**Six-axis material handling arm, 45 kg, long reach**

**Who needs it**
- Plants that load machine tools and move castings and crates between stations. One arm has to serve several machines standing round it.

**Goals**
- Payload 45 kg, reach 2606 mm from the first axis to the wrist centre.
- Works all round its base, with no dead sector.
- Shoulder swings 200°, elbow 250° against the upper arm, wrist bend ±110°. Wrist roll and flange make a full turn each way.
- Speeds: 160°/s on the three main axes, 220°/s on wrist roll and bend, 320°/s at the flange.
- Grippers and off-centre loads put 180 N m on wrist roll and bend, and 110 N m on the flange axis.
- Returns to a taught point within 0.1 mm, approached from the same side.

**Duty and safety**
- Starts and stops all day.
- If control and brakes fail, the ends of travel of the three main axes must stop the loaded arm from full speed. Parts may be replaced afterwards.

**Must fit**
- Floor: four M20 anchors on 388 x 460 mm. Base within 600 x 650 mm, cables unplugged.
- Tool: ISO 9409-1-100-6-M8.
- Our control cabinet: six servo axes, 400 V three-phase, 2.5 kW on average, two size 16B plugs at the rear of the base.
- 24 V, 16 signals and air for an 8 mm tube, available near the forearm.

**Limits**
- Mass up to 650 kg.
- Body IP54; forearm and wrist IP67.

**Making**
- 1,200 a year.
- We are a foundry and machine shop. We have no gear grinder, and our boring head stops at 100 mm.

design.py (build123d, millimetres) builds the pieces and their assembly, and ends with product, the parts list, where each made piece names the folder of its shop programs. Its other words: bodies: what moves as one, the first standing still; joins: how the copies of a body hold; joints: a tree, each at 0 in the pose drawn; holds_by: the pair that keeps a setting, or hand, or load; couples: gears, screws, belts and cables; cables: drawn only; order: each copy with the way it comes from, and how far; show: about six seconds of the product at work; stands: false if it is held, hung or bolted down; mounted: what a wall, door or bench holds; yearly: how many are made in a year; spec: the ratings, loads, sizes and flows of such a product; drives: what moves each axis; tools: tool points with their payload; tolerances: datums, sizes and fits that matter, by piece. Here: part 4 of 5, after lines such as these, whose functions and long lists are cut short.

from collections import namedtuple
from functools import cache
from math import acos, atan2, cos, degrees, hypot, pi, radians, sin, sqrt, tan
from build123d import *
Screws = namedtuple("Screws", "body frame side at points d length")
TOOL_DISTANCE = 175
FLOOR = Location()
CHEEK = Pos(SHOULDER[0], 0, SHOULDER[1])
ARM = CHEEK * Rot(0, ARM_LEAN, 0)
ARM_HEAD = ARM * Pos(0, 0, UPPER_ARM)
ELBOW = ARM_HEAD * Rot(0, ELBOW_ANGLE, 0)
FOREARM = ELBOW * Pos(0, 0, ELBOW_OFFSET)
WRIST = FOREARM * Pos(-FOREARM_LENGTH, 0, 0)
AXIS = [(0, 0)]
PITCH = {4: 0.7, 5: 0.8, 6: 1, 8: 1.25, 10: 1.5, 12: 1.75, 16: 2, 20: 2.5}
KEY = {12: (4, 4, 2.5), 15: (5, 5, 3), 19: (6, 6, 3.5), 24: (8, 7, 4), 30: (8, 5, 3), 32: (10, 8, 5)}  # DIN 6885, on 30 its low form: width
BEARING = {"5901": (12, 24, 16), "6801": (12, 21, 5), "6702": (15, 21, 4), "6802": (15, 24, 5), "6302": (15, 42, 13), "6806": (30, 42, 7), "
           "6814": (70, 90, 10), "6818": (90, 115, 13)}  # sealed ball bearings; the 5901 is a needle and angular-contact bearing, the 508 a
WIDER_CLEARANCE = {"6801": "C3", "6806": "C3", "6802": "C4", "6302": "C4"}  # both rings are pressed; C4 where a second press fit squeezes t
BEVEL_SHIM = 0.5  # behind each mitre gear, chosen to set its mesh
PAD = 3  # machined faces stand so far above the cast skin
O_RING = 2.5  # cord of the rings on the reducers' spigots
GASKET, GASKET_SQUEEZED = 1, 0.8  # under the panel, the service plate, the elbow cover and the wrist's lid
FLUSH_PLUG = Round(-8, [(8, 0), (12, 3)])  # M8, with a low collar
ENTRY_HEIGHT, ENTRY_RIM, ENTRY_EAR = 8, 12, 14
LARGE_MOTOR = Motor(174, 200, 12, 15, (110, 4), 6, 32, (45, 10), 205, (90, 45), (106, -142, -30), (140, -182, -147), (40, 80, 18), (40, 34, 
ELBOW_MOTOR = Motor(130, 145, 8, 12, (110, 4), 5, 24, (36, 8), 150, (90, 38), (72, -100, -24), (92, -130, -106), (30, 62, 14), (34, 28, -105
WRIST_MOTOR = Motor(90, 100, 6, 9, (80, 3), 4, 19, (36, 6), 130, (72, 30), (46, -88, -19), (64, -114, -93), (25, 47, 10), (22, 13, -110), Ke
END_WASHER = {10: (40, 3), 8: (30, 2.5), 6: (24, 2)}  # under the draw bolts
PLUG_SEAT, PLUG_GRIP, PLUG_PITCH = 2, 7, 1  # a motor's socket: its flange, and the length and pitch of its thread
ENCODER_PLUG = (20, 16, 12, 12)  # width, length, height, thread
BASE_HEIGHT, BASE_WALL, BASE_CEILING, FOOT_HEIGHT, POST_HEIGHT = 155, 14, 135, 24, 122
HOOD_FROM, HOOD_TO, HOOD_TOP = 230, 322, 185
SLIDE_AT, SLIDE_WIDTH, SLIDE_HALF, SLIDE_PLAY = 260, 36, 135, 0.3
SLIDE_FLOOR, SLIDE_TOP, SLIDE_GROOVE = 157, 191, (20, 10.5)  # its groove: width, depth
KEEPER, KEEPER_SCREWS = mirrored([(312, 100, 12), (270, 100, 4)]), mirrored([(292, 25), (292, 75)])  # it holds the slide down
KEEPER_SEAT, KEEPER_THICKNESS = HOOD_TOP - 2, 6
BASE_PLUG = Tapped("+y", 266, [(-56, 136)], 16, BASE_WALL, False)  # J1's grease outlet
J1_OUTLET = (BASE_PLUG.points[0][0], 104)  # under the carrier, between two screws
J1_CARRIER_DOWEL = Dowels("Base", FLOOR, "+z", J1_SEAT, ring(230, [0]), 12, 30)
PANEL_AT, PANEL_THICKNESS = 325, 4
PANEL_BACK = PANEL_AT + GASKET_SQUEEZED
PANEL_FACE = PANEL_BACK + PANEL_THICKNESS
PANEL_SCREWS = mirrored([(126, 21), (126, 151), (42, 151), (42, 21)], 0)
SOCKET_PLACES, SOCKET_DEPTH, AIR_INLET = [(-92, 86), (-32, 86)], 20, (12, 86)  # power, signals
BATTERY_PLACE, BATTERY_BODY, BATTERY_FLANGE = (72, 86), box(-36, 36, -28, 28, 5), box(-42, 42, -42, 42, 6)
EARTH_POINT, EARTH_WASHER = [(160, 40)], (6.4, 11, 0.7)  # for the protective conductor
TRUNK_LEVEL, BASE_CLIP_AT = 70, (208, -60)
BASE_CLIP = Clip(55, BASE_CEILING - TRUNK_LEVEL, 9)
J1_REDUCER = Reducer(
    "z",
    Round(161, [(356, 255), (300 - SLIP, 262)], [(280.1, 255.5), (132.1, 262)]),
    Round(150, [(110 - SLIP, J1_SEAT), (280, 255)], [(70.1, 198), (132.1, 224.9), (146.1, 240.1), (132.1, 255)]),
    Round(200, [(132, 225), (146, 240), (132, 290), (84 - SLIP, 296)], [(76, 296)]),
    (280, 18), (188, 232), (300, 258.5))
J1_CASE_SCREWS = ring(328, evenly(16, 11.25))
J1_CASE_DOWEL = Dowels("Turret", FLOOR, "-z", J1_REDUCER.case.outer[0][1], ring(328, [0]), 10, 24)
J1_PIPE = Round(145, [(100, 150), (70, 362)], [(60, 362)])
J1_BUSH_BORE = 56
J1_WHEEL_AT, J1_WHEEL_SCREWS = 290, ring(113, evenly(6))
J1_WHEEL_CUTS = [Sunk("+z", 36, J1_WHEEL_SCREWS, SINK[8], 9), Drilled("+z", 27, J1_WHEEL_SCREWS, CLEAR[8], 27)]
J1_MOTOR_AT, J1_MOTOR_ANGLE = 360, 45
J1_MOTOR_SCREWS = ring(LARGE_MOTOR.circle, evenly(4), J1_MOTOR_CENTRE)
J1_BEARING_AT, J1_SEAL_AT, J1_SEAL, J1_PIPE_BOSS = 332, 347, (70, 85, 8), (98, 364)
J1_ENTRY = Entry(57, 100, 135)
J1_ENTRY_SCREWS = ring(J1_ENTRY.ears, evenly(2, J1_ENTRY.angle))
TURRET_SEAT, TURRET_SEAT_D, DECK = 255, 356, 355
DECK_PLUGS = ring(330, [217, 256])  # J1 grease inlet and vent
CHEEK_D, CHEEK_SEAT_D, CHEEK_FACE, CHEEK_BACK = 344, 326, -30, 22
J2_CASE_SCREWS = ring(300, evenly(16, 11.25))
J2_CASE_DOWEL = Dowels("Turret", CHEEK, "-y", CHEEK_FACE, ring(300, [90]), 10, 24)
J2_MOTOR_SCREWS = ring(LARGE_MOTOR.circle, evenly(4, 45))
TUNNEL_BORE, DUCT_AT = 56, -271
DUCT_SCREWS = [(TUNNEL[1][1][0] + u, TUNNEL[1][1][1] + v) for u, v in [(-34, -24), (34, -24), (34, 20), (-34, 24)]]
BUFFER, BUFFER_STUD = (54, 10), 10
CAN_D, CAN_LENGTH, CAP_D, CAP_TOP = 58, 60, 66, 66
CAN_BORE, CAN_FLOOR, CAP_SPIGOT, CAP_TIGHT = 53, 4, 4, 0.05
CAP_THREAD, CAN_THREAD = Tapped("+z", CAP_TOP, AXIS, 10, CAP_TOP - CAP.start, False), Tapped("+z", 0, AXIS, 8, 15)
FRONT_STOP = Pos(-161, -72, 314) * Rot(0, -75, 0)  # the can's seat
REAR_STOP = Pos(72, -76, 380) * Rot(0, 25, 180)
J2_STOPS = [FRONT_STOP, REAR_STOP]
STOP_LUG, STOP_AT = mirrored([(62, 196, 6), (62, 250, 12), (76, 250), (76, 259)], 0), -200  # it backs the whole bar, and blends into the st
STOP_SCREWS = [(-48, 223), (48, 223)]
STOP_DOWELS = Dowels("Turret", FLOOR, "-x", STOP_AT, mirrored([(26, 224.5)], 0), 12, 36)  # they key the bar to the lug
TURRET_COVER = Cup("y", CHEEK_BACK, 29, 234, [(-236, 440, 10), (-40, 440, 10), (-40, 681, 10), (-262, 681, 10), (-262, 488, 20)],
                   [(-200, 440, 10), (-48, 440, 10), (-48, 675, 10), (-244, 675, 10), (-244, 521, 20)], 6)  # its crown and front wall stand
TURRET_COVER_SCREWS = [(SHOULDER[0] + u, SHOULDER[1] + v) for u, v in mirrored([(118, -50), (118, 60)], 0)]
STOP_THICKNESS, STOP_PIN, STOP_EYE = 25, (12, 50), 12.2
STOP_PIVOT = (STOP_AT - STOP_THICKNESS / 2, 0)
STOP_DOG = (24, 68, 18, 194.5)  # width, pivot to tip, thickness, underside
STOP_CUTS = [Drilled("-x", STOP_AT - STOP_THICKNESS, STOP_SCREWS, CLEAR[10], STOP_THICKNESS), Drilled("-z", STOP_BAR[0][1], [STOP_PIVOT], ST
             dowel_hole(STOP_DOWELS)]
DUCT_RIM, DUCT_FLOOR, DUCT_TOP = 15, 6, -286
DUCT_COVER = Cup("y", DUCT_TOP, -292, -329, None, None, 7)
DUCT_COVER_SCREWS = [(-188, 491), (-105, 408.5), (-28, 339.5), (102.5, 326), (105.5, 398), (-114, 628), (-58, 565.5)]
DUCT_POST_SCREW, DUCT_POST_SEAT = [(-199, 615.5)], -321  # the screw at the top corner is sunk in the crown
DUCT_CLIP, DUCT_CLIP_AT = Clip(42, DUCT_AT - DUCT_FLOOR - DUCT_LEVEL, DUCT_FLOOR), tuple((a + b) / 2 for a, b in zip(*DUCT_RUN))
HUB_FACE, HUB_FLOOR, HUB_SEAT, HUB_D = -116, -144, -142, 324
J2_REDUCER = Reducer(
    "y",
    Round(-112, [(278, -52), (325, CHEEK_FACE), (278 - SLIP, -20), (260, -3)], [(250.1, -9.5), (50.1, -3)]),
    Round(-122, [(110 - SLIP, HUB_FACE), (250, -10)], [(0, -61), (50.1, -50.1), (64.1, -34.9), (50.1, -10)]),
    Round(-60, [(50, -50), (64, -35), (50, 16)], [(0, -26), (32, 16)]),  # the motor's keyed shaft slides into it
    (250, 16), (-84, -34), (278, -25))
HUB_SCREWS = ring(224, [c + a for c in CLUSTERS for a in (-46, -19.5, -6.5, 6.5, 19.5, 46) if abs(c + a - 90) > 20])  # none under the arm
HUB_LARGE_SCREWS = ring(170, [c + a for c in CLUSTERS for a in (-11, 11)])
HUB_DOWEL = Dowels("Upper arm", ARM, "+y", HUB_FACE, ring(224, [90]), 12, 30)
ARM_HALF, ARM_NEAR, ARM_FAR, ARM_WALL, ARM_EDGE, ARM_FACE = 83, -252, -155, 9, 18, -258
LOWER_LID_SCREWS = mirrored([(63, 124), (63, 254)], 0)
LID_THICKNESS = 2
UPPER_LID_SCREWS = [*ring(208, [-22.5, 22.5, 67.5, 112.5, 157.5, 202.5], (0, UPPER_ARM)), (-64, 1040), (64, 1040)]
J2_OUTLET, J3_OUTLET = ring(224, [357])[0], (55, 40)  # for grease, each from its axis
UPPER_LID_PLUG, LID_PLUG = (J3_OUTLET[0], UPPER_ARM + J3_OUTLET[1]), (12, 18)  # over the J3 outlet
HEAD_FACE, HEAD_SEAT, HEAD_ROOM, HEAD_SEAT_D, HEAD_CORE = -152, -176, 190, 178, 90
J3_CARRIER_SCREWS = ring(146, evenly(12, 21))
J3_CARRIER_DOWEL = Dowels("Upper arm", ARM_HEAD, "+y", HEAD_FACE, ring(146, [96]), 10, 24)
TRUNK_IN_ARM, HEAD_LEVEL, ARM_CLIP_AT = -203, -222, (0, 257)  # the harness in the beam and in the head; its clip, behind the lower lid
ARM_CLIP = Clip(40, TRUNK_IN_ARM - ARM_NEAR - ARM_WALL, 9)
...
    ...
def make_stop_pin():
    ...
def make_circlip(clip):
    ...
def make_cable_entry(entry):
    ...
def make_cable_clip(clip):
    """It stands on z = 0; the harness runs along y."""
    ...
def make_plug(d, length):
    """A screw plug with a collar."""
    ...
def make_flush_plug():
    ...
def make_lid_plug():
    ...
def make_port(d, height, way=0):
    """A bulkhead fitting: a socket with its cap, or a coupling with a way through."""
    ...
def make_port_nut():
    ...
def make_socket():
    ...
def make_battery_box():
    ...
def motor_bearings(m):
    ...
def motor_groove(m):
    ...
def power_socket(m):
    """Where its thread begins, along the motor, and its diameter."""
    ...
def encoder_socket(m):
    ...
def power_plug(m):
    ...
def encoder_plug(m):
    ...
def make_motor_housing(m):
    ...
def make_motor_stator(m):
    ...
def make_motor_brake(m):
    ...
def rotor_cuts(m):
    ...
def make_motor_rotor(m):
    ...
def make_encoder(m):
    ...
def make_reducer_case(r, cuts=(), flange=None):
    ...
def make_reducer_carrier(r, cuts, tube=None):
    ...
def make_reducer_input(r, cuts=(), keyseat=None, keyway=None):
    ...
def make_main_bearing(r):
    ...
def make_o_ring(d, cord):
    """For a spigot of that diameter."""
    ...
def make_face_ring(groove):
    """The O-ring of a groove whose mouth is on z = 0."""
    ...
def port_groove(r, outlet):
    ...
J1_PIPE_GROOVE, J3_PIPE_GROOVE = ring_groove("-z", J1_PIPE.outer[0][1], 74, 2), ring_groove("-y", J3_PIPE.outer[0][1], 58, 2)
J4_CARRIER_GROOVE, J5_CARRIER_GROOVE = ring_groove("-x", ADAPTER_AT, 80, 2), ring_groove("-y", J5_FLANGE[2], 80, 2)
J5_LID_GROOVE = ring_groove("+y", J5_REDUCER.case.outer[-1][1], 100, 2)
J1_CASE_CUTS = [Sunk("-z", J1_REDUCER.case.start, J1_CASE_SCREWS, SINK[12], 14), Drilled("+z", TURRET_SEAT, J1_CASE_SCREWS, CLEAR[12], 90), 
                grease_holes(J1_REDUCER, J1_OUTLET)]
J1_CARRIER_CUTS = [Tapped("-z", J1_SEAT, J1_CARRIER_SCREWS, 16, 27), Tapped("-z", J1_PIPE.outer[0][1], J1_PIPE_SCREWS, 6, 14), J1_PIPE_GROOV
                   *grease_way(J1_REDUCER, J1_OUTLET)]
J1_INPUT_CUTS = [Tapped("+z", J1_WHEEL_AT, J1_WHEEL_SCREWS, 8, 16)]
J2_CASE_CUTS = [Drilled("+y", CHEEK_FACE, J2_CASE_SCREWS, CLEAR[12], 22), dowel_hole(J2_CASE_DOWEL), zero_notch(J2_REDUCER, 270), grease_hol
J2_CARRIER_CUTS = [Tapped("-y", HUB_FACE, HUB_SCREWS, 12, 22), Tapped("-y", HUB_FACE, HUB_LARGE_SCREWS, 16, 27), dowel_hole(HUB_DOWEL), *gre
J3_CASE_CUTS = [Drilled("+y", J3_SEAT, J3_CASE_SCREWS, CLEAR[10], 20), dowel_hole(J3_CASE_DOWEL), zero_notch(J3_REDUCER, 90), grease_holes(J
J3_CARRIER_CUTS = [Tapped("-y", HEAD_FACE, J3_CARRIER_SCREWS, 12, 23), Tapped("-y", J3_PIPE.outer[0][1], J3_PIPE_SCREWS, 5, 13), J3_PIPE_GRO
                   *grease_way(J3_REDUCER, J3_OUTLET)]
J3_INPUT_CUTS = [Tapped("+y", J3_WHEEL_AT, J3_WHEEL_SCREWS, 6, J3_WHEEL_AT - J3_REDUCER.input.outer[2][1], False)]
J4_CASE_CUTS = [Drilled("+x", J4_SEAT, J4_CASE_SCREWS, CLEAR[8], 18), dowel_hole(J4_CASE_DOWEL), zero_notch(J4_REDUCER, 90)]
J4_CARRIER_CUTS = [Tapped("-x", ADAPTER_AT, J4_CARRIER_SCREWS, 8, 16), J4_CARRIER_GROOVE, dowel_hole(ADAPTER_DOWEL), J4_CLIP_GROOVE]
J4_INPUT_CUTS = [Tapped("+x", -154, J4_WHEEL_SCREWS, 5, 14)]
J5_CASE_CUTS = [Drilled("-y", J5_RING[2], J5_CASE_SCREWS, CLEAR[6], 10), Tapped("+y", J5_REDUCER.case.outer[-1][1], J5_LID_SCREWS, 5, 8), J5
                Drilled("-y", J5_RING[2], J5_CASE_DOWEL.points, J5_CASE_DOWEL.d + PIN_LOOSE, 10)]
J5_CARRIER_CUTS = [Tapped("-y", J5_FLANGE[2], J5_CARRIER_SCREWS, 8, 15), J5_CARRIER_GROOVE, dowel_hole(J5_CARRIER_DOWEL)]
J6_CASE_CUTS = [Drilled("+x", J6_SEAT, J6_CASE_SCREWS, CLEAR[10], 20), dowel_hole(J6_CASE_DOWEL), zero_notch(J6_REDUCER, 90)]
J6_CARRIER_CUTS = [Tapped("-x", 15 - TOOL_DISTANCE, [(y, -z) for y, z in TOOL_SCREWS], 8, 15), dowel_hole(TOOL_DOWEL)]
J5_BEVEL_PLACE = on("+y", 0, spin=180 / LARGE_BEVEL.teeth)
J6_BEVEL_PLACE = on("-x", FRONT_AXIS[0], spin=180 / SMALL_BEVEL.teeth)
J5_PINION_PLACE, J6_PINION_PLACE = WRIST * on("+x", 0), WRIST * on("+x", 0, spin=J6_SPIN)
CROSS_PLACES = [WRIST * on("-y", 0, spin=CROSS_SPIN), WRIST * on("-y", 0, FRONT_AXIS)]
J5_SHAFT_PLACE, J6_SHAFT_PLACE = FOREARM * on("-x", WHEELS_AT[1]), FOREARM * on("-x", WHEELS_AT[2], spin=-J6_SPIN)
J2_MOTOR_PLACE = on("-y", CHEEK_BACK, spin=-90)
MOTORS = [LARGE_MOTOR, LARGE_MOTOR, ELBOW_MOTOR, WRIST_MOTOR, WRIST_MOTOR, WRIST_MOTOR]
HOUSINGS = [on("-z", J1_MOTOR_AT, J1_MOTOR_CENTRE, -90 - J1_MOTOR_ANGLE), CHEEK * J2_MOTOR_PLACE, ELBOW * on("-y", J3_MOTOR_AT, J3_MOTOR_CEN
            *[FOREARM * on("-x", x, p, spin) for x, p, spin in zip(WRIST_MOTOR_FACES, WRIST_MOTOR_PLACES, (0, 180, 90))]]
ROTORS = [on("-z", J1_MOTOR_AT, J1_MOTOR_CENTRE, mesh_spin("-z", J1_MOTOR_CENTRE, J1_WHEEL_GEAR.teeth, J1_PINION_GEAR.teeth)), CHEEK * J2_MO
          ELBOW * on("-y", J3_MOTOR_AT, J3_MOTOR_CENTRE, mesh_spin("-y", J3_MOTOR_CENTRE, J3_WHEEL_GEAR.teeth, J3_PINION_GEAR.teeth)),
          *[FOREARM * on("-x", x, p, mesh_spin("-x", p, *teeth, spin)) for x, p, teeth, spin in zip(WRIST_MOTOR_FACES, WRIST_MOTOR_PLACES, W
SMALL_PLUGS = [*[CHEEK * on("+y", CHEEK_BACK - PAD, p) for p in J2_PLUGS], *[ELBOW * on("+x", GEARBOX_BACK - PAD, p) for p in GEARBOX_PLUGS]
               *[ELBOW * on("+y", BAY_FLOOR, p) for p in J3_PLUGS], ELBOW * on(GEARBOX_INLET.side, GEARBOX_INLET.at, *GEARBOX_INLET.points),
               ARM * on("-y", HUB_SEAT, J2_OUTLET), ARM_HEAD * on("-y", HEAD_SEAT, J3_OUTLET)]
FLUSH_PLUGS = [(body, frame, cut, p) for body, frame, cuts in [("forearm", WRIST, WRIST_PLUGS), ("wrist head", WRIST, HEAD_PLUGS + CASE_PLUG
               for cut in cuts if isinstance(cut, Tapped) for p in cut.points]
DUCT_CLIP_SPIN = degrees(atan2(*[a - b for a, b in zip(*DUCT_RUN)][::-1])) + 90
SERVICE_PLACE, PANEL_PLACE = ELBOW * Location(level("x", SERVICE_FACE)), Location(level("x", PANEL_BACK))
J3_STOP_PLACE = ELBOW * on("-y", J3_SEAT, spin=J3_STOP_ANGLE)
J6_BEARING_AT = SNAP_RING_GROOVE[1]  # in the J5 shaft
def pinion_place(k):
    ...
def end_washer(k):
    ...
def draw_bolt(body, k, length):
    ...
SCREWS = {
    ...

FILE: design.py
    "Panel screw, thread lock": Screws("base", FLOOR, "+x", PANEL_FACE, PANEL_SCREWS, 6, 12),
    "Socket screw": Screws("base", FLOOR, "+x", PANEL_FACE + 4, panel_taps(), 4, 8),
    "Earth screw": Screws("base", FLOOR, "+x", HOOD_TO + EARTH_WASHER[2], EARTH_POINT, 6, 12),
    "Stop keeper screw": Screws("base", FLOOR, "+z", KEEPER_SEAT + KEEPER_THICKNESS, KEEPER_SCREWS, 10, 25),
    "J1 case screw": Screws("turret", FLOOR, "-z", J1_REDUCER.case.start + 14, J1_CASE_SCREWS, 12, 100),
    "J1 gear screw": Screws("J1 input", FLOOR, "+z", J1_WHEEL_AT + J1_WHEEL_CUTS[1].at, J1_WHEEL_SCREWS, 8, 40),
    "J1 draw bolt, thread lock": draw_bolt("J1 rotor", 0, 20),
    "J1 motor screw": Screws("turret", FLOOR, "+z", J1_MOTOR_AT + LARGE_MOTOR.flange, J1_MOTOR_SCREWS, 12, 35),
    "Stop bar screw": Screws("turret", FLOOR, "-x", STOP_AT - STOP_THICKNESS, STOP_SCREWS, 10, 45),
    "Front can screw, thread lock": Screws("turret", FRONT_STOP, "+z", CAN_FLOOR, AXIS, 8, 16),
    "Rear can screw, thread lock": Screws("turret", REAR_STOP, "+z", CAN_FLOOR, AXIS, 8, 16),
    "J1 entry screw": Screws("turret", FLOOR, "+z", J1_PIPE_BOSS[1] + ENTRY_HEIGHT, J1_ENTRY_SCREWS, 5, 16),
    "J2 case screw": Screws("turret", CHEEK, "-y", J2_REDUCER.case.outer[0][1], J2_CASE_SCREWS, 12, 45),
    "J2 motor screw": Screws("turret", CHEEK, "+y", CHEEK_BACK + LARGE_MOTOR.flange, J2_MOTOR_SCREWS, 12, 35),
    "Turret cover screw": Screws("turret", FLOOR, "+y", TURRET_COVER.flange, TURRET_COVER_SCREWS, 6, 16),
    "Duct screw, thread lock": Screws("turret", FLOOR, "-y", DUCT_AT - DUCT_FLOOR + 1, DUCT_SCREWS, 8, 20),
    "Duct cover screw": Screws("turret", FLOOR, "-y", DUCT_COVER.flange, DUCT_COVER_SCREWS, 6, 16),
    "Duct post screw": Screws("turret", FLOOR, "-y", DUCT_POST_SEAT, DUCT_POST_SCREW, 6, 45),
    "Hub screw": Screws("upper arm", ARM, "-y", HUB_SEAT, HUB_SCREWS, 12, 45),
    "Large hub screw": Screws("upper arm", ARM, "-y", HUB_SEAT, HUB_LARGE_SCREWS, 16, 50),
    "Arm lid screw, thread lock": Screws("upper arm", ARM, "-y", ARM_FACE - LID_THICKNESS, LOWER_LID_SCREWS + UPPER_LID_SCREWS, 6, 10),
    "J3 carrier screw": Screws("upper arm", ARM_HEAD, "-y", HEAD_SEAT, J3_CARRIER_SCREWS, 12, 45),
    "J3 pipe screw": Screws("upper arm", ARM_HEAD, "-y", J3_PIPE.start, J3_PIPE_SCREWS, 5, 16),
    "J3 case screw": Screws("elbow", ELBOW, "-y", J3_REDUCER.case.outer[0][1], J3_CASE_SCREWS, 10, 40),
    "J3 stop screw": Screws("elbow", ELBOW, "-y", J3_SEAT - J3_STOP_CUTS[1].at, J3_STOP_SCREWS, 12, 60),
    "J3 entry screw": Screws("elbow", ELBOW, "+y", J3_MOTOR_AT + ENTRY_HEIGHT, J3_ENTRY_SCREWS, 5, 16),
    "J3 gear screw": Screws("J3 input", ELBOW, "+y", J3_WHEEL_AT + J3_WHEEL_CUTS[1].at, J3_WHEEL_SCREWS, 6, 25),
    "J3 draw bolt, thread lock": draw_bolt("J3 rotor", 2, 16),
    "J3 motor screw": Screws("elbow", ELBOW, "+y", J3_MOTOR_AT + ELBOW_MOTOR.flange, J3_MOTOR_SCREWS, 8, 30),
    "Elbow cover screw": Screws("elbow", ELBOW, "+y", ELBOW_COVER.flange + GASKET_SQUEEZED, BAY_SCREWS, 6, 16),
    "Service plate screw, thread lock": Screws("elbow", ELBOW, "-x", SERVICE_FACE, SERVICE_SCREWS, 6, 16),
    "J4 case screw": Screws("elbow", FOREARM, "-x", J4_REDUCER.case.outer[0][1], J4_CASE_SCREWS, 8, 35),
    "J4 gear screw": Screws("J4 input", FOREARM, "+x", WHEELS_AT[0] - J4_WHEEL_CUTS[1].at, J4_WHEEL_SCREWS, 5, 20),
    "J4 draw bolt, thread lock": draw_bolt("J4 rotor", 3, 35),
    "J5 draw bolt, thread lock": draw_bolt("J5 rotor", 4, 16),
    "J6 draw bolt, thread lock": draw_bolt("J6 rotor", 5, 16),
    "Side motor screw": Screws("elbow", FOREARM, "+x", GEARBOX_BACK + WRIST_MOTOR.flange, WRIST_MOTOR_SCREWS[0] + WRIST_MOTOR_SCREWS[1], 6, 20),
    "J6 motor screw": Screws("elbow", FOREARM, "+x", J6_MOTOR_AT + WRIST_MOTOR.flange, WRIST_MOTOR_SCREWS[2], 6, 20),
    "Motor cover screw": Screws("elbow", ELBOW, "-x", GEARBOX_LEVELS[0] + 12, WRIST_COVER_SCREWS, 6, 50),
    "Adapter screw": Screws("forearm", FOREARM, "-x", ADAPTER_AT - ADAPTER_CUTS[1].at, J4_CARRIER_SCREWS, 8, 35),
    "Forearm screw": Screws("forearm", FOREARM, "-x", FOREARM_SKIN[1][1], FOREARM_SCREWS, 8, 45),
    "Wrist screw": Screws("forearm", FOREARM, "+x", FOREARM_NOSE + 20, WRIST_SCREWS, 8, 35),
    "J5 carrier screw": Screws("forearm", WRIST, "-y", J5_FLANGE[1] + 2, J5_CARRIER_SCREWS, 8, 35),
    "J5 case screw": Screws("wrist head", WRIST, "+y", J5_REDUCER.case.outer[1][1], J5_CASE_SCREWS, 6, 30),
    "J5 lid screw": Screws("wrist head", WRIST, "+y", J5_REDUCER.case.outer[2][1] + J5_LID[1], J5_LID_SCREWS, 5, 12),
    "Gear case screw, thread lock": Screws("wrist head", WRIST, "-y", CASE_SCREW_SEAT, CASE_SCREWS, 6, 20),
    "Gear lid screw": Screws("wrist head", WRIST, "-y", HEAD_LID_AT - HEAD_LID_THICKNESS, HEAD_LID_SCREWS, 5, 12),
    "J6 case screw": Screws("wrist head", WRIST, "-x", J6_FLANGE_AT, J6_CASE_SCREWS, 10, 35),
    "Flange screw": Screws("flange", WRIST, "-x", 15 - TOOL_DISTANCE - TOOL_CUTS[1].at, J6_CARRIER_CUTS[0].points, 8, 20),
}


def fitted(name):
    s = SCREWS[name]
    return [s.frame * on(s.side, s.at, p) * make_screw(s.d, s.length) for p in s.points]

DOWELS = {
    "J1 carrier dowel": J1_CARRIER_DOWEL, "J1 case dowel": J1_CASE_DOWEL, "J2 case dowel": J2_CASE_DOWEL, "Hub dowel": HUB_DOWEL, "J3 carrier dowel": J3_CARRIER_DOWEL,
    "J3 case dowel": J3_CASE_DOWEL, "J3 stop dowel": J3_STOP_DOWELS, "J4 case dowel": J4_CASE_DOWEL, "Adapter dowel": ADAPTER_DOWEL, "Forearm dowel": FOREARM_DOWEL,
    "Wrist dowel": WRIST_DOWEL, "J5 carrier dowel": J5_CARRIER_DOWEL, "J5 case dowel": J5_CASE_DOWEL, "J6 case dowel": J6_CASE_DOWEL, "Flange dowel": TOOL_DOWEL,
    "Stop bar dowel": STOP_DOWELS,
}


def pinned(name):
    """A pair is round. A single pin beside a pilot is a diamond pin, whose lands bear across the line to the pilot."""
    pins = DOWELS[name]
    places = [on(pins.side, pins.at, p) * Pos(0, 0, -pins.length / 2) for p in pins.points]
    if len(places) > 1:
        return [pins.frame * place * make_dowel(pins.d, pins.length) for place in places]
    pilot = places[0].inverse().position
    return [pins.frame * places[0] * Rot(0, 0, degrees(atan2(pilot.Y, pilot.X))) * make_diamond_pin(pins.d, pins.length)]


BEARINGS = {  # places, the bodies of the outer and of the inner rings
    "6818": ([on("+z", J1_BEARING_AT)], ["turret"], ["J1 input"]),
    "6814": ([ELBOW * on("+y", J3_BEARING_AT)], ["elbow"], ["J3 input"]),
    "6806": ([J5_SHAFT_PLACE * Pos(0, 0, J5_SLEEVE.outer[0][1]), FOREARM * on("-x", NOSE_BEARING_AT)], ["forearm"] * 2, ["J5 shaft"] * 2),
    "6006": ([WRIST * on("+x", x) for x in WRIST_BEARINGS_AT], ["forearm"] * 2, ["J5 shaft"] * 2),
    "6802": ([J5_SHAFT_PLACE * Pos(0, 0, J6_BEARING_AT)], ["J5 shaft"], ["J6 shaft"]),
    "6702": ([J6_SHAFT_PLACE * Pos(0, 0, J6_SLEEVE.outer[0][1])], ["J6 shaft with J5"], ["J6 shaft"]),
    "5901": ([WRIST * on("+x", INNER_BEARINGS_AT[0])], ["J5 shaft"], ["J6 shaft with J5"]),
    "6801": ([WRIST * on("+x", INNER_BEARINGS_AT[1])], ["J5 shaft"], ["J6 shaft"]),
    "6302": ([place * Pos(0, 0, at) for place in CROSS_PLACES for at in CROSS_BEARINGS_AT], ["forearm"] * 2 + ["wrist head"] * 2, ["J6 cross shaft"] * 2 + ["J6 front shaft"] * 2),
    "508": ([WRIST * on("+y", CASE_BEARING_AT)], ["wrist head"], ["forearm"]),
}


def rings(name, inner):
    return [place * make_bearing_ring(name, inner) for place in BEARINGS[name][0]]


def main_bearings(frame, r):
    bearing = make_main_bearing(r)
    return [frame * on("+" + r.axis, at) * bearing for at in r.bearings]


def o_ring(frame, r):
    return frame * on("+" + r.axis, r.seal[1]) * make_o_ring(r.seal[0], O_RING)


def face_ring(frame, groove):
    return frame * on(groove.side, groove.at, *groove.points) * make_face_ring(groove)


def clip_in(frame, groove, clip):
    """It lies against the bearing."""
    return frame * on(groove.side, groove.at, *groove.points) * Pos(0, 0, -groove.depth) * make_circlip(clip)


def motor_ring(m):
    return make_face_ring(motor_groove(m))


def motor_parts(make, first, count, where=HOUSINGS):
    return [where[k] * make(MOTORS[k]) for k in range(first, first + count)]


def motor_bearing_copies(first, count):
    return [HOUSINGS[k] * Pos(0, 0, at) * make_ring(*MOTORS[k].bearing) for k in range(first, first + count) for at in motor_bearings(MOTORS[k])]


def motor_key(m):
    return make_key(m.key)


if __name__ == "__main__":
    assembly = Compound(children=[
        FLOOR * make_base(),  # Base-1
        Location(level("x", PANEL_AT)) * make_panel_gasket(),  # Panel gasket-1
        PANEL_PLACE * make_connector_panel(),  # Connector panel-1
        on("+x", PANEL_FACE, SOCKET_PLACES[0]) * make_socket(),  # Power socket-1
        on("+x", PANEL_FACE, SOCKET_PLACES[1]) * make_socket(),  # Signal socket-1
        on("+x", PANEL_FACE, BATTERY_PLACE) * make_battery_box(),  # Battery box-1
        on("+x", HOOD_TO, EARTH_POINT[0]) * make_ring(*EARTH_WASHER),  # Earth washer-1
        on("-z", BASE_CEILING, BASE_CLIP_AT, 90) * make_cable_clip(BASE_CLIP),  # Base clip-1
        on("+z", SLIDE_FLOOR, (SLIDE_AT, 0)) * make_stop_link(),  # Stop link-1
        FLOOR * make_stop_slide(),  # Stop slide-1
        on("+z", KEEPER_SEAT) * make_stop_keeper(),  # Stop keeper-1
        FLOOR * make_j1_pipe(),  # J1 cable pipe-1
        on("+z", J1_PIPE.start) * make_pipe_bush(J1_PIPE, J1_BUSH_BORE),  # J1 pipe bush-1
        FLOOR * make_reducer_case(J1_REDUCER, J1_CASE_CUTS),  # J1 reducer case-1
        FLOOR * make_reducer_carrier(J1_REDUCER, J1_CARRIER_CUTS),  # J1 reducer carrier-1
        FLOOR * make_reducer_input(J1_REDUCER, J1_INPUT_CUTS),  # J1 reducer input-1
        *main_bearings(FLOOR, J1_REDUCER),  # J1 main bearing
        o_ring(FLOOR, J1_REDUCER),  # J1 O-ring-1
        face_ring(FLOOR, J1_PIPE_GROOVE),  # J1 face ring-1
        face_ring(FLOOR, port_groove(J1_REDUCER, J1_OUTLET)),  # J1 port ring-1
        on("+z", J1_WHEEL_AT) * make_j1_centre_gear(),  # J1 centre gear-1
        on("+z", J1_SEAL_AT) * make_lip_seal(*J1_SEAL),  # J1 pipe seal-1
        pinion_place(0) * make_j1_pinion(),  # J1 pinion-1
        end_washer(0),  # J1 end washer-1
        FLOOR * make_turret(),  # Turret-1
        on("+z", J1_PIPE_BOSS[1]) * make_cable_entry(J1_ENTRY),  # J1 cable entry-1
        *[on("+z", DECK - 1, p) * make_plug(12, 10) for p in DECK_PLUGS],  # Large plug
        on(BASE_PLUG.side, BASE_PLUG.at, *BASE_PLUG.points) * make_plug(BASE_PLUG.d, 10),  # Outlet plug-1
        *[place * make_plug(8, 8) for place in SMALL_PLUGS],  # Small plug
        *[place * make_crush_can() for place in J2_STOPS],  # Crush can
        *[place * make_crush_cap() for place in J2_STOPS],  # Crush cap
        *[place * Pos(0, 0, CAP_TOP) * make_buffer() for place in J2_STOPS],  # J2 buffer
        FLOOR * make_stop_bar(),  # Stop bar-1
        on("+z", STOP_DOG[3], STOP_PIVOT) * make_stop_dog(),  # Stop dog-1
        on("+z", STOP_CUTS[1].at, STOP_PIVOT) * make_stop_pin(),  # Stop pin-1
        FLOOR * make_turret_cover(),  # Turret motor cover-1
        FLOOR * make_cable_duct(),  # Cable duct-1
        on("-y", DUCT_AT - DUCT_FLOOR, DUCT_CLIP_AT, DUCT_CLIP_SPIN) * make_cable_clip(DUCT_CLIP),  # Duct clip-1
        FLOOR * make_duct_cover(),  # Duct cover-1
        *motor_parts(make_motor_housing, 0, 2),  # Large motor housing
        *motor_parts(make_motor_stator, 0, 2),  # Large motor stator
        *motor_parts(make_motor_brake, 0, 2),  # Large motor brake
        *motor_parts(make_encoder, 0, 2),  # Large motor encoder
        *motor_parts(motor_ring, 0, 2),  # Large motor O-ring
        *motor_bearing_copies(0, 2),  # Large motor bearing
        *motor_parts(make_motor_rotor, 0, 2, ROTORS),  # Large motor rotor
        *motor_parts(motor_key, 0, 2, ROTORS),  # Large motor key
        *motor_parts(power_plug, 0, 2),  # Large power plug
        CHEEK * make_reducer_case(J2_REDUCER, J2_CASE_CUTS),  # J2 reducer case-1
        ARM * make_reducer_carrier(J2_REDUCER, J2_CARRIER_CUTS),  # J2 reducer carrier-1
        CHEEK * make_reducer_input(J2_REDUCER, keyway=(LARGE_MOTOR.shaft, 0, 46, J2_MOTOR_PLACE)),  # J2 reducer input-1
        *main_bearings(CHEEK, J2_REDUCER),  # J2 main bearing
        o_ring(CHEEK, J2_REDUCER),  # J2 O-ring-1
        face_ring(ARM, port_groove(J2_REDUCER, J2_OUTLET)),  # J2 port ring-1
        ARM * make_upper_arm(),  # Upper arm-1
        ARM * on("+y", ARM_NEAR + ARM_WALL, ARM_CLIP_AT) * make_cable_clip(ARM_CLIP),  # Arm clip-1
        ARM * on("-y", ARM_FACE) * make_lower_arm_lid(),  # Lower arm lid-1
        ARM * on("-y", ARM_FACE) * make_upper_arm_lid(),  # Upper arm lid-1
        ARM * on("-y", ARM_FACE - LID_THICKNESS, UPPER_LID_PLUG) * make_lid_plug(),  # Lid plug-1
        ELBOW * make_reducer_case(J3_REDUCER, J3_CASE_CUTS),  # J3 reducer case-1
        ARM_HEAD * make_reducer_carrier(J3_REDUCER, J3_CARRIER_CUTS),  # J3 reducer carrier-1
        ELBOW * make_reducer_input(J3_REDUCER, J3_INPUT_CUTS),  # J3 reducer input-1
        *main_bearings(ELBOW, J3_REDUCER),  # J3 main bearing
        o_ring(ELBOW, J3_REDUCER),  # J3 O-ring-1
        face_ring(ARM_HEAD, J3_PIPE_GROOVE),  # J3 face ring-1
        face_ring(ARM_HEAD, port_groove(J3_REDUCER, J3_OUTLET)),  # J3 port ring-1
        ARM_HEAD * on("+y", 0) * make_j3_pipe(),  # J3 cable pipe-1
        ARM_HEAD * on("+y", J3_PIPE.start) * make_pipe_bush(J3_PIPE, J3_BUSH_BORE),  # J3 pipe bush-1
        ELBOW * on("+y", J3_WHEEL_AT) * make_j3_centre_gear(),  # J3 centre gear-1
        ELBOW * on("+y", J3_MOTOR_AT - J3_SEAL[2]) * make_lip_seal(*J3_SEAL),  # J3 pipe seal-1
        pinion_place(2) * make_j3_pinion(),  # J3 pinion-1
        end_washer(2),  # J3 end washer-1
        J3_STOP_PLACE * make_j3_stop(),  # J3 stop-1
        *[J3_STOP_PLACE * on("-y", y) * make_j3_stop_pad() for y in (-J3_STOP_WIDTH / 2, J3_STOP_WIDTH / 2 + J3_STOP_PAD[0])],  # J3 stop pad
        ELBOW * make_elbow_housing(),  # Elbow housing-1
        ELBOW * on("+y", J3_MOTOR_AT) * make_cable_entry(J3_ENTRY),  # J3 cable entry-1
        ELBOW * on("-y", BAY_SIDES[1] + GASKET) * make_elbow_gasket(),  # Elbow gasket-1
        ELBOW * Pos(0, GASKET_SQUEEZED, 0) * make_elbow_cover(),  # Elbow motor cover-1
        ELBOW * on("+x", GEARBOX_BACK - PAD) * make_wrist_cover_seal(),  # Wrist cover seal-1
        ELBOW * on("+z", RISER_PAD[0]) * make_riser_seal(),  # Riser seal-1
        ELBOW * make_wrist_motor_cover(),  # Wrist motor cover-1
        ELBOW * on("+x", SERVICE_AT - GASKET) * make_service_gasket(),  # Service gasket-1
        SERVICE_PLACE * make_service_plate(),  # Service plate-1
        ELBOW * on("-x", SERVICE_FACE, SERVICE_PORTS[0]) * make_port(34, 12),  # Tool socket-1
        *[place * make_port(28, 7, 6) for place in (ELBOW * on("-x", SERVICE_FACE, SERVICE_PORTS[1]), on("+x", PANEL_FACE, AIR_INLET))],  # Air port
        *[place * make_port_nut() for place in (*[ELBOW * on("+x", SERVICE_BACK, p) for p in SERVICE_PORTS], on("-x", PANEL_BACK, AIR_INLET))],  # Port nut
        *motor_parts(make_motor_housing, 2, 1),  # Elbow motor housing
        *motor_parts(make_motor_stator, 2, 1),  # Elbow motor stator
        *motor_parts(make_motor_brake, 2, 1),  # Elbow motor brake
        *motor_parts(make_encoder, 2, 1),  # Elbow motor encoder
        *motor_parts(motor_ring, 2, 1),  # Elbow motor O-ring
        *motor_bearing_copies(2, 1),  # Elbow motor bearing
        *motor_parts(make_motor_rotor, 2, 1, ROTORS),  # Elbow motor rotor
        *motor_parts(motor_key, 2, 1, ROTORS),  # Elbow motor key
        *motor_parts(power_plug, 2, 1),  # Elbow power plug
        *motor_parts(make_motor_housing, 3, 3),  # Wrist motor housing
        *motor_parts(make_motor_stator, 3, 3),  # Wrist motor stator
        *motor_parts(make_motor_brake, 3, 3),  # Wrist motor brake
        *motor_parts(make_encoder, 3, 3),  # Wrist motor encoder
        *motor_parts(motor_ring, 3, 3),  # Wrist motor O-ring
        *motor_bearing_copies(3, 3),  # Wrist motor bearing
        *motor_parts(make_motor_rotor, 3, 3, ROTORS),  # Wrist motor rotor
        *motor_parts(motor_key, 3, 3, ROTORS),  # Wrist motor key
        *motor_parts(power_plug, 3, 3),  # Wrist power plug
        *motor_parts(encoder_plug, 0, 6),  # Encoder plug
        pinion_place(3) * make_j4_pinion(),  # J4 pinion-1
        *[pinion_place(k) * make_short_pinion() for k in (4, 5)],  # Short pinion
        *[end_washer(k) for k in (3, 4, 5)],  # Wrist end washer
        FOREARM * on("-x", WHEELS_AT[0]) * make_j4_wheel(),  # J4 wheel-1
        J5_SHAFT_PLACE * make_j5_wheel(),  # J5 wheel-1
        J5_SHAFT_PLACE * make_j5_sleeve(),  # J5 bearing sleeve-1
        J6_SHAFT_PLACE * make_j6_wheel(),  # J6 wheel-1
        J6_SHAFT_PLACE * Pos(0, 0, J6_WHEEL.outer[-1][1]) * make_ring(*J6_WHEEL_SPACER),  # J6 wheel spacer-1
        J5_SHAFT_PLACE * Pos(0, 0, TUBE_SEAL_AT) * make_lip_seal(*TUBE_SEAL),  # Tube seal-1
        *[clip_in(FOREARM, groove, LARGE_SNAP_RING) for groove in (J4_CLIP_GROOVE, NOSE_CLIP_GROOVE)],  # Large snap ring
        FOREARM * make_reducer_case(J4_REDUCER, J4_CASE_CUTS),  # J4 reducer case-1
        FOREARM * make_reducer_carrier(J4_REDUCER, J4_CARRIER_CUTS, J4_CENTRE_TUBE),  # J4 reducer carrier-1
        FOREARM * make_reducer_input(J4_REDUCER, J4_INPUT_CUTS),  # J4 reducer input-1
        *main_bearings(FOREARM, J4_REDUCER),  # J4 main bearing
        o_ring(FOREARM, J4_REDUCER),  # J4 O-ring-1
        face_ring(FOREARM, J4_CARRIER_GROOVE),  # J4 face ring-1
        FOREARM * on("-x", ADAPTER_AT) * make_forearm_adapter(),  # Forearm adapter-1
        FOREARM * on("-x", ADAPTER_AT - ADAPTER.inner[1][1]) * make_lip_seal(*ADAPTER_SEAL),  # Shaft seal-1
        face_ring(FOREARM * on("-x", ADAPTER_AT), ADAPTER_GROOVE),  # Adapter ring-1
        FOREARM * make_forearm(),  # Forearm-1
        J5_SHAFT_PLACE * make_j5_shaft(),  # J5 drive shaft-1
        J5_SHAFT_PLACE * make_key(J5_SHAFT_KEY),  # J5 wheel key-1
        J5_SHAFT_PLACE * Pos(0, 0, SEAL_RACE_AT) * make_ring(*SEAL_RACE),  # Seal race-1
        J5_SHAFT_PLACE * Pos(0, 0, J6_BEARING_AT - SNAP_RING.thickness) * make_circlip(SNAP_RING),  # Snap ring-1
        J6_SHAFT_PLACE * make_j6_shaft(),  # J6 drive shaft-1
        J6_SHAFT_PLACE * make_key(J6_SHAFT_KEY),  # J6 wheel key-1
        J6_SHAFT_PLACE * make_j6_sleeve(),  # J6 bearing sleeve-1
        *[J6_SHAFT_PLACE * Pos(0, 0, at) * make_guide_bush() for at in GUIDE_BUSHES_AT],  # Guide bush
        WRIST * make_wrist_body(),  # Wrist body-1
        *[frame * on(cut.side, cut.at, p) * make_flush_plug() for _, frame, cut, p in FLUSH_PLUGS],  # Flush plug
        WRIST * on("-y", 0) * make_cross_sleeve(),  # Cross sleeve-1
        WRIST * on("+y", HEAD_BOX[1] - CROSS_SEAL[2]) * make_lip_seal(*CROSS_SEAL),  # Cross seal-1
        J5_PINION_PLACE * make_j5_bevel_shaft(),  # J5 bevel shaft-1
        J5_PINION_PLACE * Pos(0, 0, J5_BEVEL_SHAFT.outer[0][1]) * make_shim(30),  # Large bevel shim-1
        *[place * Pos(0, 0, shank.outer[0][1]) * make_shim(15) for place, shank in zip([*CROSS_PLACES, WRIST * J5_BEVEL_PLACE], [CROSS_BEVEL, CROSS_BEVEL, J5_BEVEL])],  # Bevel shim

        *[place * Pos(0, 0, shank.outer[0][1]) * make_shim(12) for place, shank in zip([J6_PINION_PLACE, WRIST * J6_BEVEL_PLACE], [J6_BEVEL_SHAFT, J6_BEVEL])],  # Small bevel shim
        J5_PINION_PLACE * make_j5_coupling(),  # J5 coupling-1
        J5_PINION_PLACE * make_wrist_spacer(),  # Wrist spacer-1
        WRIST * on("+x", WRIST_PILOT.start - WRIST_SHIM[2]) * make_ring(*WRIST_SHIM),  # Wrist shim-1
        J5_PINION_PLACE * make_wrist_pilot(),  # Wrist pilot ring-1
        *[J5_PINION_PLACE * Pos(0, 0, seal.at) * make_o_ring(seal.d, seal.cord) for seal in PILOT_RINGS],  # Pilot O-ring
        J5_PINION_PLACE * Pos(0, 0, WRIST_SEAL_AT) * make_lip_seal(*WRIST_SEAL),  # Wrist seal-1
        J5_PINION_PLACE * Pos(0, 0, BEVEL_SEAL_AT) * make_lip_seal(*BEVEL_SEAL),  # Bevel seal-1
        J6_PINION_PLACE * make_j6_bevel_shaft(),  # J6 bevel shaft-1
        J6_PINION_PLACE * make_j6_coupling(),  # J6 coupling-1
        WRIST * J5_BEVEL_PLACE * make_j5_bevel_gear(),  # J5 bevel gear-1
        WRIST * J5_BEVEL_PLACE * make_key(J5_INPUT_KEY),  # J5 input key-1
        WRIST * make_reducer_case(J5_REDUCER, J5_CASE_CUTS),  # J5 reducer case-1
        WRIST * make_reducer_carrier(J5_REDUCER, J5_CARRIER_CUTS),  # J5 reducer carrier-1
        WRIST * make_reducer_input(J5_REDUCER, keyseat=(J5_INPUT_KEY, J5_BEVEL_PLACE)),  # J5 reducer input-1
        *main_bearings(WRIST, J5_REDUCER),  # J5 main bearing
        o_ring(WRIST, J5_REDUCER),  # J5 O-ring-1
        face_ring(WRIST, J5_CARRIER_GROOVE),  # J5 face ring-1
        face_ring(WRIST, J5_LID_GROOVE),  # J5 lid ring-1
        WRIST * on("+y", J5_REDUCER.case.outer[2][1]) * make_j5_lid(),  # J5 lid-1
        WRIST * make_wrist_head(),  # Wrist head-1
        WRIST * make_wrist_gear_case(),  # Wrist gear case-1
        face_ring(WRIST, CASE_GROOVE),  # Gear case ring-1
        *[place * make_cross_bevel() for place in CROSS_PLACES],  # Cross bevel
        *[place * make_key(CROSS_KEY) for place in CROSS_PLACES],  # Cross key
        CROSS_PLACES[0] * Pos(0, 0, CROSS_BEVEL.outer[1][1] - CROSS_GEAR.end) * make_cross_wheel(),  # Cross wheel-1
        CROSS_PLACES[1] * Pos(0, 0, CROSS_BEVEL.outer[1][1] - FRONT_GEAR.end) * make_front_wheel(),  # Front wheel-1
        *[place * Pos(0, 0, CROSS_BEARINGS_AT[1] - BEARING_SPACER[2]) * make_ring(*BEARING_SPACER) for place in CROSS_PLACES],  # Bearing spacer
        clip_in(WRIST, CIRCLIP_GROOVE, CIRCLIP),  # Circlip-1
        clip_in(WRIST, CASE_CLIP_GROOVE, CASE_SNAP_RING),  # Case snap ring-1
        WRIST * on("-y", HEAD_BOX[0]) * make_wrist_gasket(),  # Wrist gasket-1
        WRIST * on("-y", HEAD_LID_AT) * make_wrist_gear_lid(),  # Wrist gear lid-1
        WRIST * J6_BEVEL_PLACE * make_j6_bevel_gear(),  # J6 bevel gear-1
        WRIST * J6_BEVEL_PLACE * make_key(J6_INPUT_KEY),  # J6 input key-1
        WRIST * make_reducer_case(J6_REDUCER, J6_CASE_CUTS, (J6_FLANGE_AT, J6_SEAT, HEAD_PLATE[0])),  # J6 reducer case-1
        WRIST * make_reducer_carrier(J6_REDUCER, J6_CARRIER_CUTS),  # J6 reducer carrier-1
        WRIST * make_reducer_input(J6_REDUCER, keyway=(J6_INPUT_KEY.d, 0, J6_BEVEL.outer[-1][1], J6_BEVEL_PLACE)),  # J6 reducer input-1
        *main_bearings(WRIST, J6_REDUCER),  # J6 main bearing
        o_ring(WRIST, J6_REDUCER),  # J6 O-ring-1
        WRIST * on("-x", TOOL_FLANGE.outer[0][1] - TOOL_DISTANCE) * make_tool_flange(),  # Tool flange-1
        *rings("6818", False),  # Bearing 6818 outer
        *rings("6818", True),  # Bearing 6818 inner
        *rings("6814", False),  # Bearing 6814 outer
        *rings("6814", True),  # Bearing 6814 inner
        *rings("6806", False),  # Bearing 6806 outer
        *rings("6806", True),  # Bearing 6806 inner
        *rings("6006", False),  # Bearing 6006 outer
        *rings("6006", True),  # Bearing 6006 inner
        *rings("6801", False),  # Bearing 6801 outer
        *rings("6801", True),  # Bearing 6801 inner
        *rings("6802", False),  # Bearing 6802 outer
        *rings("6802", True),  # Bearing 6802 inner
        *rings("6702", False),  # Bearing 6702 outer
        *rings("6702", True),  # Bearing 6702 inner
        *rings("5901", False),  # Bearing 5901 outer
        *rings("5901", True),  # Bearing 5901 inner
        *rings("508", False),  # Bearing 508 outer
        *rings("508", True),  # Bearing 508 inner
        *rings("6302", False),  # Bearing 6302 outer
        *rings("6302", True),  # Bearing 6302 inner
        *fitted("J1 carrier screw"),  # J1 carrier screw
        *fitted("J1 pipe screw, thread lock"),  # J1 pipe screw, thread lock
        *fitted("Panel screw, thread lock"),  # Panel screw, thread lock
        *fitted("Socket screw"),  # Socket screw
        *fitted("Earth screw"),  # Earth screw
        *fitted("J1 case screw"),  # J1 case screw
        *fitted("J1 gear screw"),  # J1 gear screw
        *fitted("J1 draw bolt, thread lock"),  # J1 draw bolt, thread lock
        *fitted("J1 motor screw"),  # J1 motor screw
        *fitted("Stop bar screw"),  # Stop bar screw
        *fitted("Stop keeper screw"),  # Stop keeper screw
        *fitted("Front can screw, thread lock"),  # Front can screw, thread lock
        *fitted("Rear can screw, thread lock"),  # Rear can screw, thread lock
        *fitted("J1 entry screw"),  # J1 entry screw
        *fitted("J2 case screw"),  # J2 case screw
        *fitted("J2 motor screw"),  # J2 motor screw
        *fitted("Turret cover screw"),  # Turret cover screw
        *fitted("Duct screw, thread lock"),  # Duct screw, thread lock
        *fitted("Duct cover screw"),  # Duct cover screw
        *fitted("Duct post screw"),  # Duct post screw
        *fitted("Hub screw"),  # Hub screw
        *fitted("Large hub screw"),  # Large hub screw
        *fitted("Arm lid screw, thread lock"),  # Arm lid screw, thread lock
        *fitted("J3 carrier screw"),  # J3 carrier screw
        *fitted("J3 pipe screw"),  # J3 pipe screw
        *fitted("J3 case screw"),  # J3 case screw
        *fitted("J3 stop screw"),  # J3 stop screw
        *fitted("J3 entry screw"),  # J3 entry screw
        *fitted("J3 gear screw"),  # J3 gear screw
        *fitted("J3 draw bolt, thread lock"),  # J3 draw bolt, thread lock
        *fitted("J3 motor screw"),  # J3 motor screw
        *fitted("Elbow cover screw"),  # Elbow cover screw
        *fitted("Service plate screw, thread lock"),  # Service plate screw, thread lock
        *fitted("J4 case screw"),  # J4 case screw
        *fitted("J4 gear screw"),  # J4 gear screw
        *fitted("J4 draw bolt, thread lock"),  # J4 draw bolt, thread lock
        *fitted("J5 draw bolt, thread lock"),  # J5 draw bolt, thread lock
        *fitted("J6 draw bolt, thread lock"),  # J6 draw bolt, thread lock
        *fitted("Side motor screw"),  # Side motor screw
        *fitted("J6 motor screw"),  # J6 motor screw
        *fitted("Motor cover screw"),  # Motor cover screw
        *fitted("Adapter screw"),  # Adapter screw
        *fitted("Forearm screw"),  # Forearm screw
        *fitted("Wrist screw"),  # Wrist screw
        *fitted("J5 carrier screw"),  # J5 carrier screw
        *fitted("J5 case screw"),  # J5 case screw
        *fitted("J5 lid screw"),  # J5 lid screw
        *fitted("Gear case screw, thread lock"),  # Gear case screw, thread lock
        *fitted("Gear lid screw"),  # Gear lid screw
        *fitted("J6 case screw"),  # J6 case screw
        *fitted("Flange screw"),  # Flange screw
        *pinned("J1 carrier dowel"),  # J1 carrier dowel
        *pinned("J1 case dowel"),  # J1 case dowel
        *pinned("J2 case dowel"),  # J2 case dowel
        *pinned("Hub dowel"),  # Hub dowel
        *pinned("J3 carrier dowel"),  # J3 carrier dowel
        *pinned("J3 case dowel"),  # J3 case dowel
        *pinned("J3 stop dowel"),  # J3 stop dowel
        *pinned("J4 case dowel"),  # J4 case dowel
        *pinned("Adapter dowel"),  # Adapter dowel
        *pinned("Forearm dowel"),  # Forearm dowel
        *pinned("Wrist dowel"),  # Wrist dowel
        *pinned("J5 carrier dowel"),  # J5 carrier dowel
        *pinned("J5 case dowel"),  # J5 case dowel
        *pinned("J6 case dowel"),  # J6 case dowel
        *pinned("Flange dowel"),  # Flange dowel
        *pinned("Stop bar dowel"),  # Stop bar dowel
    ])


# ================================================================ the product
YELLOW, GREY, BLACK = "#f7cb05 paint", "#4b4e4a paint", "black paint"
GEAR_STEEL, STOP_STEEL = "case-hardening steel 16MnCr5", "wear steel 450 HB"
MADE = {
    "Base": ("ductile iron", GREY),
    **dict.fromkeys(["Turret", "Upper arm", "J3 stop"], ("ductile iron", YELLOW)),
    **dict.fromkeys(["Wrist body", "Wrist head", "Wrist gear case", "Elbow housing", "Forearm"], ("aluminium A356", YELLOW)),
    **dict.fromkeys(["Turret motor cover", "Cable duct", "Duct cover", "Elbow motor cover", "Wrist motor cover"], ("aluminium A356", YELLOW)),
    **dict.fromkeys(["Lower arm lid", "Upper arm lid", "Service plate"], ("steel DC01", YELLOW)),
    **dict.fromkeys(["Wrist gear lid", "J5 lid", "Forearm adapter"], ("aluminium 6061-T6", YELLOW)),
    **dict.fromkeys(["Stop bar", "Stop dog"], (STOP_STEEL, YELLOW)),
    **dict.fromkeys(["Tool flange", "J1 cable pipe", "J3 cable pipe", "Wrist spacer", "Wrist pilot ring"], ("steel C45", "blackened steel")),
    **dict.fromkeys(["J5 drive shaft", "J6 drive shaft", "J5 coupling", "J6 coupling"], ("alloy steel 42CrMo4", "steel")),
    **dict.fromkeys(["J1 centre gear", "J1 pinion", "J3 centre gear", "J3 pinion", "J4 pinion", "Short pinion", "J4 wheel", "J5 wheel", "J6 wheel", "Cross wheel", "Front wheel",
                     "J5 bevel shaft", "J5 bevel gear", "J6 bevel shaft", "J6 bevel gear", "Cross bevel", "Cross sleeve"], (GEAR_STEEL, "steel")),
    "Connector panel": ("steel DC01", GREY),
    "Guide bush": ("acetal (POM)", "white plastic"),
    "J5 bearing sleeve": ("steel C45", "steel"),
    **dict.fromkeys(["Wrist gasket", "Panel gasket", "Service gasket", "Elbow gasket", "J3 stop pad"], ("rubber NBR", "black rubber")),
    **dict.fromkeys(["Wrist cover seal", "Riser seal"], ("foam", "black rubber")),
    "J6 bearing sleeve": ("steel C45", "steel"),
    **dict.fromkeys(["Stop slide", "Stop keeper"], (STOP_STEEL, GREY)),
    "Stop link": ("stainless steel 304", GREY),  # annealed plate, which stretches evenly by over a third
    "Crush can": ("mild steel S235", YELLOW),  # hot-rolled bar, which folds without cracking
    "Crush cap": ("steel C45", YELLOW),
}


def bought(name, finish="steel", material="steel C45", **more):
    return {"bought": name, "finish": finish, "material": material, **more}


def reducer_pieces(joint, name, grams, case=(), carrier=(), shaft=(), rings=()):
    return {f"{joint} reducer case": bought(name, BLACK, grams=grams[0], threads=threads(case)),
            f"{joint} reducer carrier": bought(name, "blackened steel", grams=grams[1], threads=threads(carrier)),
            f"{joint} reducer input": bought(name, grams=grams[2], threads=threads(shaft)),
            f"{joint} main bearing": bought(name, material="bearing steel 100Cr6", grams=grams[3]),
            **{f"{joint} {seal}": bought(name, "black rubber", "rubber NBR") for seal in ("O-ring", *rings)}}


def socket_thread(socket):
    x, z, d = socket
    return [{"male": True, "d": d, "pitch": PLUG_PITCH, "from": [x, 0, z], "to": [x + PLUG_GRIP, 0, z]}]


def plug_piece(name, d, grams):
    return bought(f"angled keyed plug M{d}, IP65, {name}", "black plastic", "PA6-GF30", grams=grams,
                  threads=[{"male": False, "d": d, "pitch": PLUG_PITCH, "from": [0, 0, 0], "to": [0, 0, PLUG_GRIP + 2]}])


def motor_pieces(size, m, name, grams, amperes, plug_grams):
    return {f"{size} motor housing": bought(name, BLACK, "aluminium A380", grams=round(0.22 * grams), threads=socket_thread(power_socket(m))),
            f"{size} motor stator": bought(name, "copper", grams=round(0.4 * grams)),
            f"{size} motor rotor": bought(name, grams=round(0.22 * grams), threads=threads(rotor_cuts(m))),
            f"{size} motor brake": bought(name, "zinc steel", grams=round(0.1 * grams)),
            f"{size} motor bearing": bought(name, material="bearing steel 100Cr6", grams=round(0.02 * grams)),
            f"{size} motor encoder": bought(name, "#c8201e plastic", "PBT-GF30", grams=round(0.02 * grams), threads=socket_thread(encoder_socket(m))),
            f"{size} motor O-ring": bought(name, "black rubber", "rubber NBR"),
            f"{size} motor key": key_piece(m.key),
            f"{size} power plug": plug_piece(f"630 V {amperes} A, for motor and brake", power_socket(m)[2], plug_grams)}


def key_piece(seat):
    return bought(f"parallel key DIN 6885{'-3' * (seat.d == 30)} A {KEY[seat.d][0]} x {KEY[seat.d][1]} x {seat.length}")


def male(d, start, end, pitch=None):
    return [{"male": True, "d": d, "pitch": pitch or PITCH[d], "from": [0, 0, start], "to": [0, 0, end]}]


def bearing_name(size):
    rollers = {"5901": "needle and angular-contact bearing NKIA 5901", "508": "sealed crossed roller bearing CRBS 508 V UU C2"}
    kind = rollers.get(size, f"ball bearing {size}-2RS {WIDER_CLEARANCE.get(size, '')}".strip())
    return f"{kind} " + " x ".join(map(str, BEARING[size]))


def clip_piece(clip):
    return bought(f"rubber-lined cable clip {clip.bore} on an M6 stud", "zinc steel", threads=male(6, 0, -clip.stud))


def shim_piece(bore):
    return bought(f"shim ring DIN 988, {bore} x {SHIMS[bore]} x {BEVEL_SHIM}")


def seal_piece(size):
    return bought("radial lip seal " + " x ".join(map(str, size)), "black rubber", "rubber NBR")


PIECES = {
    **{name: {"folder": name.lower().replace(" ", "_"), "material": material, "finish": finish} for name, (material, finish) in MADE.items()},
    **reducer_pieces("J1", "hollow cycloidal reducer RV-200C, ratio 35, 1960 N m", (22000, 26000, 4700, 1650), carrier=J1_CARRIER_CUTS, shaft=J1_INPUT_CUTS, rings=["face ring", "port ring"]),
    **reducer_pieces("J2", "cycloidal reducer size 380, ratio 133, 3720 N m", (13500, 27000, 1000, 1200), carrier=J2_CARRIER_CUTS, rings=["port ring"]),
    **reducer_pieces("J3", "hollow cycloidal reducer RV-120C, ratio 35, 1180 N m", (7000, 9500, 2900, 450), carrier=J3_CARRIER_CUTS, shaft=J3_INPUT_CUTS, rings=["face ring", "port ring"]),
    **reducer_pieces("J4", "hollow cycloidal reducer size 27, ratio 27, 330 N m, taper roller main bearings for a tilt of 2600 N m and 5200 N m at a stop", (3150, 3750, 900, 750), carrier=J4_CARRIER_CUTS, shaft=J4_INPUT_CUTS, rings=["face ring"]),
    **reducer_pieces("J5", "cycloidal reducer size 25, ratio 36, 330 N m", (2150, 2600, 250, 100), case=J5_CASE_CUTS, carrier=J5_CARRIER_CUTS, rings=["face ring", "lid ring"]),
    **reducer_pieces("J6", "cycloidal reducer size 20, ratio 51, 220 N m", (1880, 2060, 110, 60), carrier=J6_CARRIER_CUTS),
    **motor_pieces("Large", LARGE_MOTOR, "AC servo motor 4.5 kW, 30 N m, 4000 rpm, IP65, with 50 N m brake, oil seal on the shaft, thermal protector and absolute encoder", 27000, 46, 130),
    **motor_pieces("Elbow", ELBOW_MOTOR, "AC servo motor 2.7 kW, 12 N m, 4000 rpm, IP65, with 16 N m brake, oil seal on the shaft, thermal protector and absolute encoder", 11000, 30, 80),
    **motor_pieces("Wrist", WRIST_MOTOR, "AC servo motor 1 kW, 3.5 N m, 5000 rpm, IP65, with 4 N m brake, oil seal on the shaft, thermal protector and absolute encoder", 4400, 14, 18),
    "Encoder plug": plug_piece("8 poles, 30 V", ENCODER_PLUG[3], 8),
    **{f"Bearing {size} {part}": bought(bearing_name(size), material="bearing steel 100Cr6") for size in BEARINGS for part in ("outer", "inner")},
    **{name: {"bought": f"ISO4762 M{s.d}x{s.length}", "finish": "blackened steel"} for name, s in SCREWS.items()},
    **{name: {"bought": f"ISO2338 {pins.d}x{pins.length}"} if len(pins.points) > 1 else bought(f"diamond locating pin {pins.d} x {pins.length}, hardened") for name, pins in DOWELS.items()},
    **{name: bought(f"shaft end washer {d + 0.5} x {END_WASHER[d][0]} x {END_WASHER[d][1]}") for name, d in [("J1 end washer", 10), ("J3 end washer", 8), ("Wrist end washer", 6)]},
    "J5 wheel key": key_piece(J5_SHAFT_KEY), "J5 input key": key_piece(J5_INPUT_KEY), "J6 wheel key": key_piece(J6_SHAFT_KEY), "J6 input key": key_piece(J6_INPUT_KEY), "Cross key": key_piece(CROSS_KEY),
    "Bearing spacer": bought("spacer ring 15 x 21 x 3"),
    "J6 wheel spacer": bought("inner ring LR 15 x 18 x 12.5, hardened and plunge-ground for a lip seal", material="bearing steel 100Cr6"),
    "Seal race": bought("inner ring IR 32 x 37 x 20, hardened and plunge-ground for a lip seal", material="bearing steel 100Cr6"),
    "Large bevel shim": shim_piece(30), "Bevel shim": shim_piece(15), "Small bevel shim": shim_piece(12),
    **{name: bought(f"snap ring SB {bore} x {clip.thickness} for a bore", "blackened steel", "spring steel", flexible=True)
       for name, bore, clip in [("Snap ring", 24, SNAP_RING), ("Large snap ring", 42, LARGE_SNAP_RING), ("Case snap ring", 66, CASE_SNAP_RING)]},
    **{name: bought(f"O-ring {size}", "black rubber", "rubber NBR") for name, size in [("Gear case ring", "46 x 1.5"), ("Adapter ring", "122 x 2"), ("Pilot O-ring", "52 x 1.5")]},
    **{f"{joint} pipe bush": bought(f"nylon cable bush for a bore of {pipe.inner[0][0]}", "white plastic", "PA6") for joint, pipe in (("J1", J1_PIPE), ("J3", J3_PIPE))},
    "Wrist shim": bought("shim ring DIN 988, 45 x 55 x 0.5"),
    "Circlip": bought("retaining ring DIN 472, 42 x 1.75", "blackened steel", "spring steel", flexible=True),
    "Earth washer": bought("serrated lock washer DIN 6798 A 6.4", "zinc steel", "spring steel"),
    "Base clip": clip_piece(BASE_CLIP), "Arm clip": clip_piece(ARM_CLIP),
    "Duct clip": bought(f"nylon cable guide ring {DUCT_CLIP.bore} on an M6 stud", "white plastic", "PA6", threads=male(6, 0, -DUCT_CLIP.stud)),
    **{f"{joint} cable entry": bought(f"split cable entry {entry.bore} with rubber insert", "black plastic", "PA6-GF30") for joint, entry in (("J1", J1_ENTRY), ("J3", J3_ENTRY))},
    "J1 pipe seal": seal_piece(J1_SEAL), "J3 pipe seal": seal_piece(J3_SEAL), "Shaft seal": seal_piece(ADAPTER_SEAL), "Cross seal": seal_piece(CROSS_SEAL),
    "Tube seal": seal_piece(TUBE_SEAL), "Wrist seal": seal_piece(WRIST_SEAL), "Bevel seal": seal_piece(BEVEL_SEAL),
    "Large plug": bought("screw plug M12", "blackened steel", threads=male(12, 0, -10)),
    "Outlet plug": bought("screw plug M16", "blackened steel", threads=male(16, 0, -10)),
    "Small plug": bought("screw plug M8", "blackened steel", threads=male(8, 0, -8)),
    "Flush plug": bought("socket screw plug M8 with a low collar, 12 x 3", "blackened steel", threads=male(8, 0, FLUSH_PLUG.start)),
    "J2 buffer": bought(f"rubber buffer {BUFFER[0]} x {BUFFER[1]} with M{CAP_THREAD.d} stud", "black rubber", "rubber NBR", grams=55, threads=male(CAP_THREAD.d, 0, -BUFFER_STUD)),
    **{name: bought(f"hardened dowel pin ISO 8734 A {d} x {length}", material="bearing steel 100Cr6") for name, (d, length) in [("Stop pin", STOP_PIN), ("Stop bar dowel", (STOP_DOWELS.d, STOP_DOWELS.length))]},
    "Lid plug": bought("blanking plug 12", "black rubber", "rubber NBR"),
    "Power socket": bought("modular panel socket size 16B, 500 V 40 A, for motors and brakes", "zinc", "aluminium A380", grams=420),
    "Signal socket": bought("panel socket size 16B, 72 poles, 50 V, for encoders and tool signals", "zinc", "aluminium A380", grams=380),
    "Battery box": bought("encoder battery box with four 1.5 V cells, 6 V, and a 0.5 A fuse", "black plastic", "ABS", grams=420),
    "Tool socket": bought("bulkhead socket M20, 24 poles, with cap", "white plastic", "PA6-GF30", grams=45, threads=male(PORT_THREAD, 0, -PORT_LENGTH, 1.5)),
    "Air port": bought("bulkhead air coupling M20 for 8 tube", "#c98a70 paint", "brass C360", grams=55, threads=male(PORT_THREAD, 0, -PORT_LENGTH, 1.5)),
    "Port nut": bought("lock nut M20 x 1.5", "brass", "brass C360", threads=[{"male": False, "d": PORT_THREAD, "pitch": 1.5, "from": [0, 0, 0], "to": [0, 0, 5]}]),
}
MOTOR_COPIES = [("Large", 1), ("Large", 2), ("Elbow", 1), ("Wrist", 1), ("Wrist", 2), ("Wrist", 3)]


def first(*names):
    return [f"{name}-1" for name in names]


def each(name, count=None):
    return [f"{name}-{k + 1}" for k in range(count or len((SCREWS | DOWELS)[name].points))]


def motor_copy(k, part):
    return f"{MOTOR_COPIES[k][0]} motor {part}-{MOTOR_COPIES[k][1]}"


def motor_bearing(k, which):
    return f"{MOTOR_COPIES[k][0]} motor bearing-{2 * MOTOR_COPIES[k][1] - 1 + which}"


def motor_case(k, bearings=(0, 1)):
    return [*[motor_copy(k, part) for part in ("housing", "stator", "brake", "encoder", "O-ring")], *[motor_bearing(k, which) for which in bearings]]
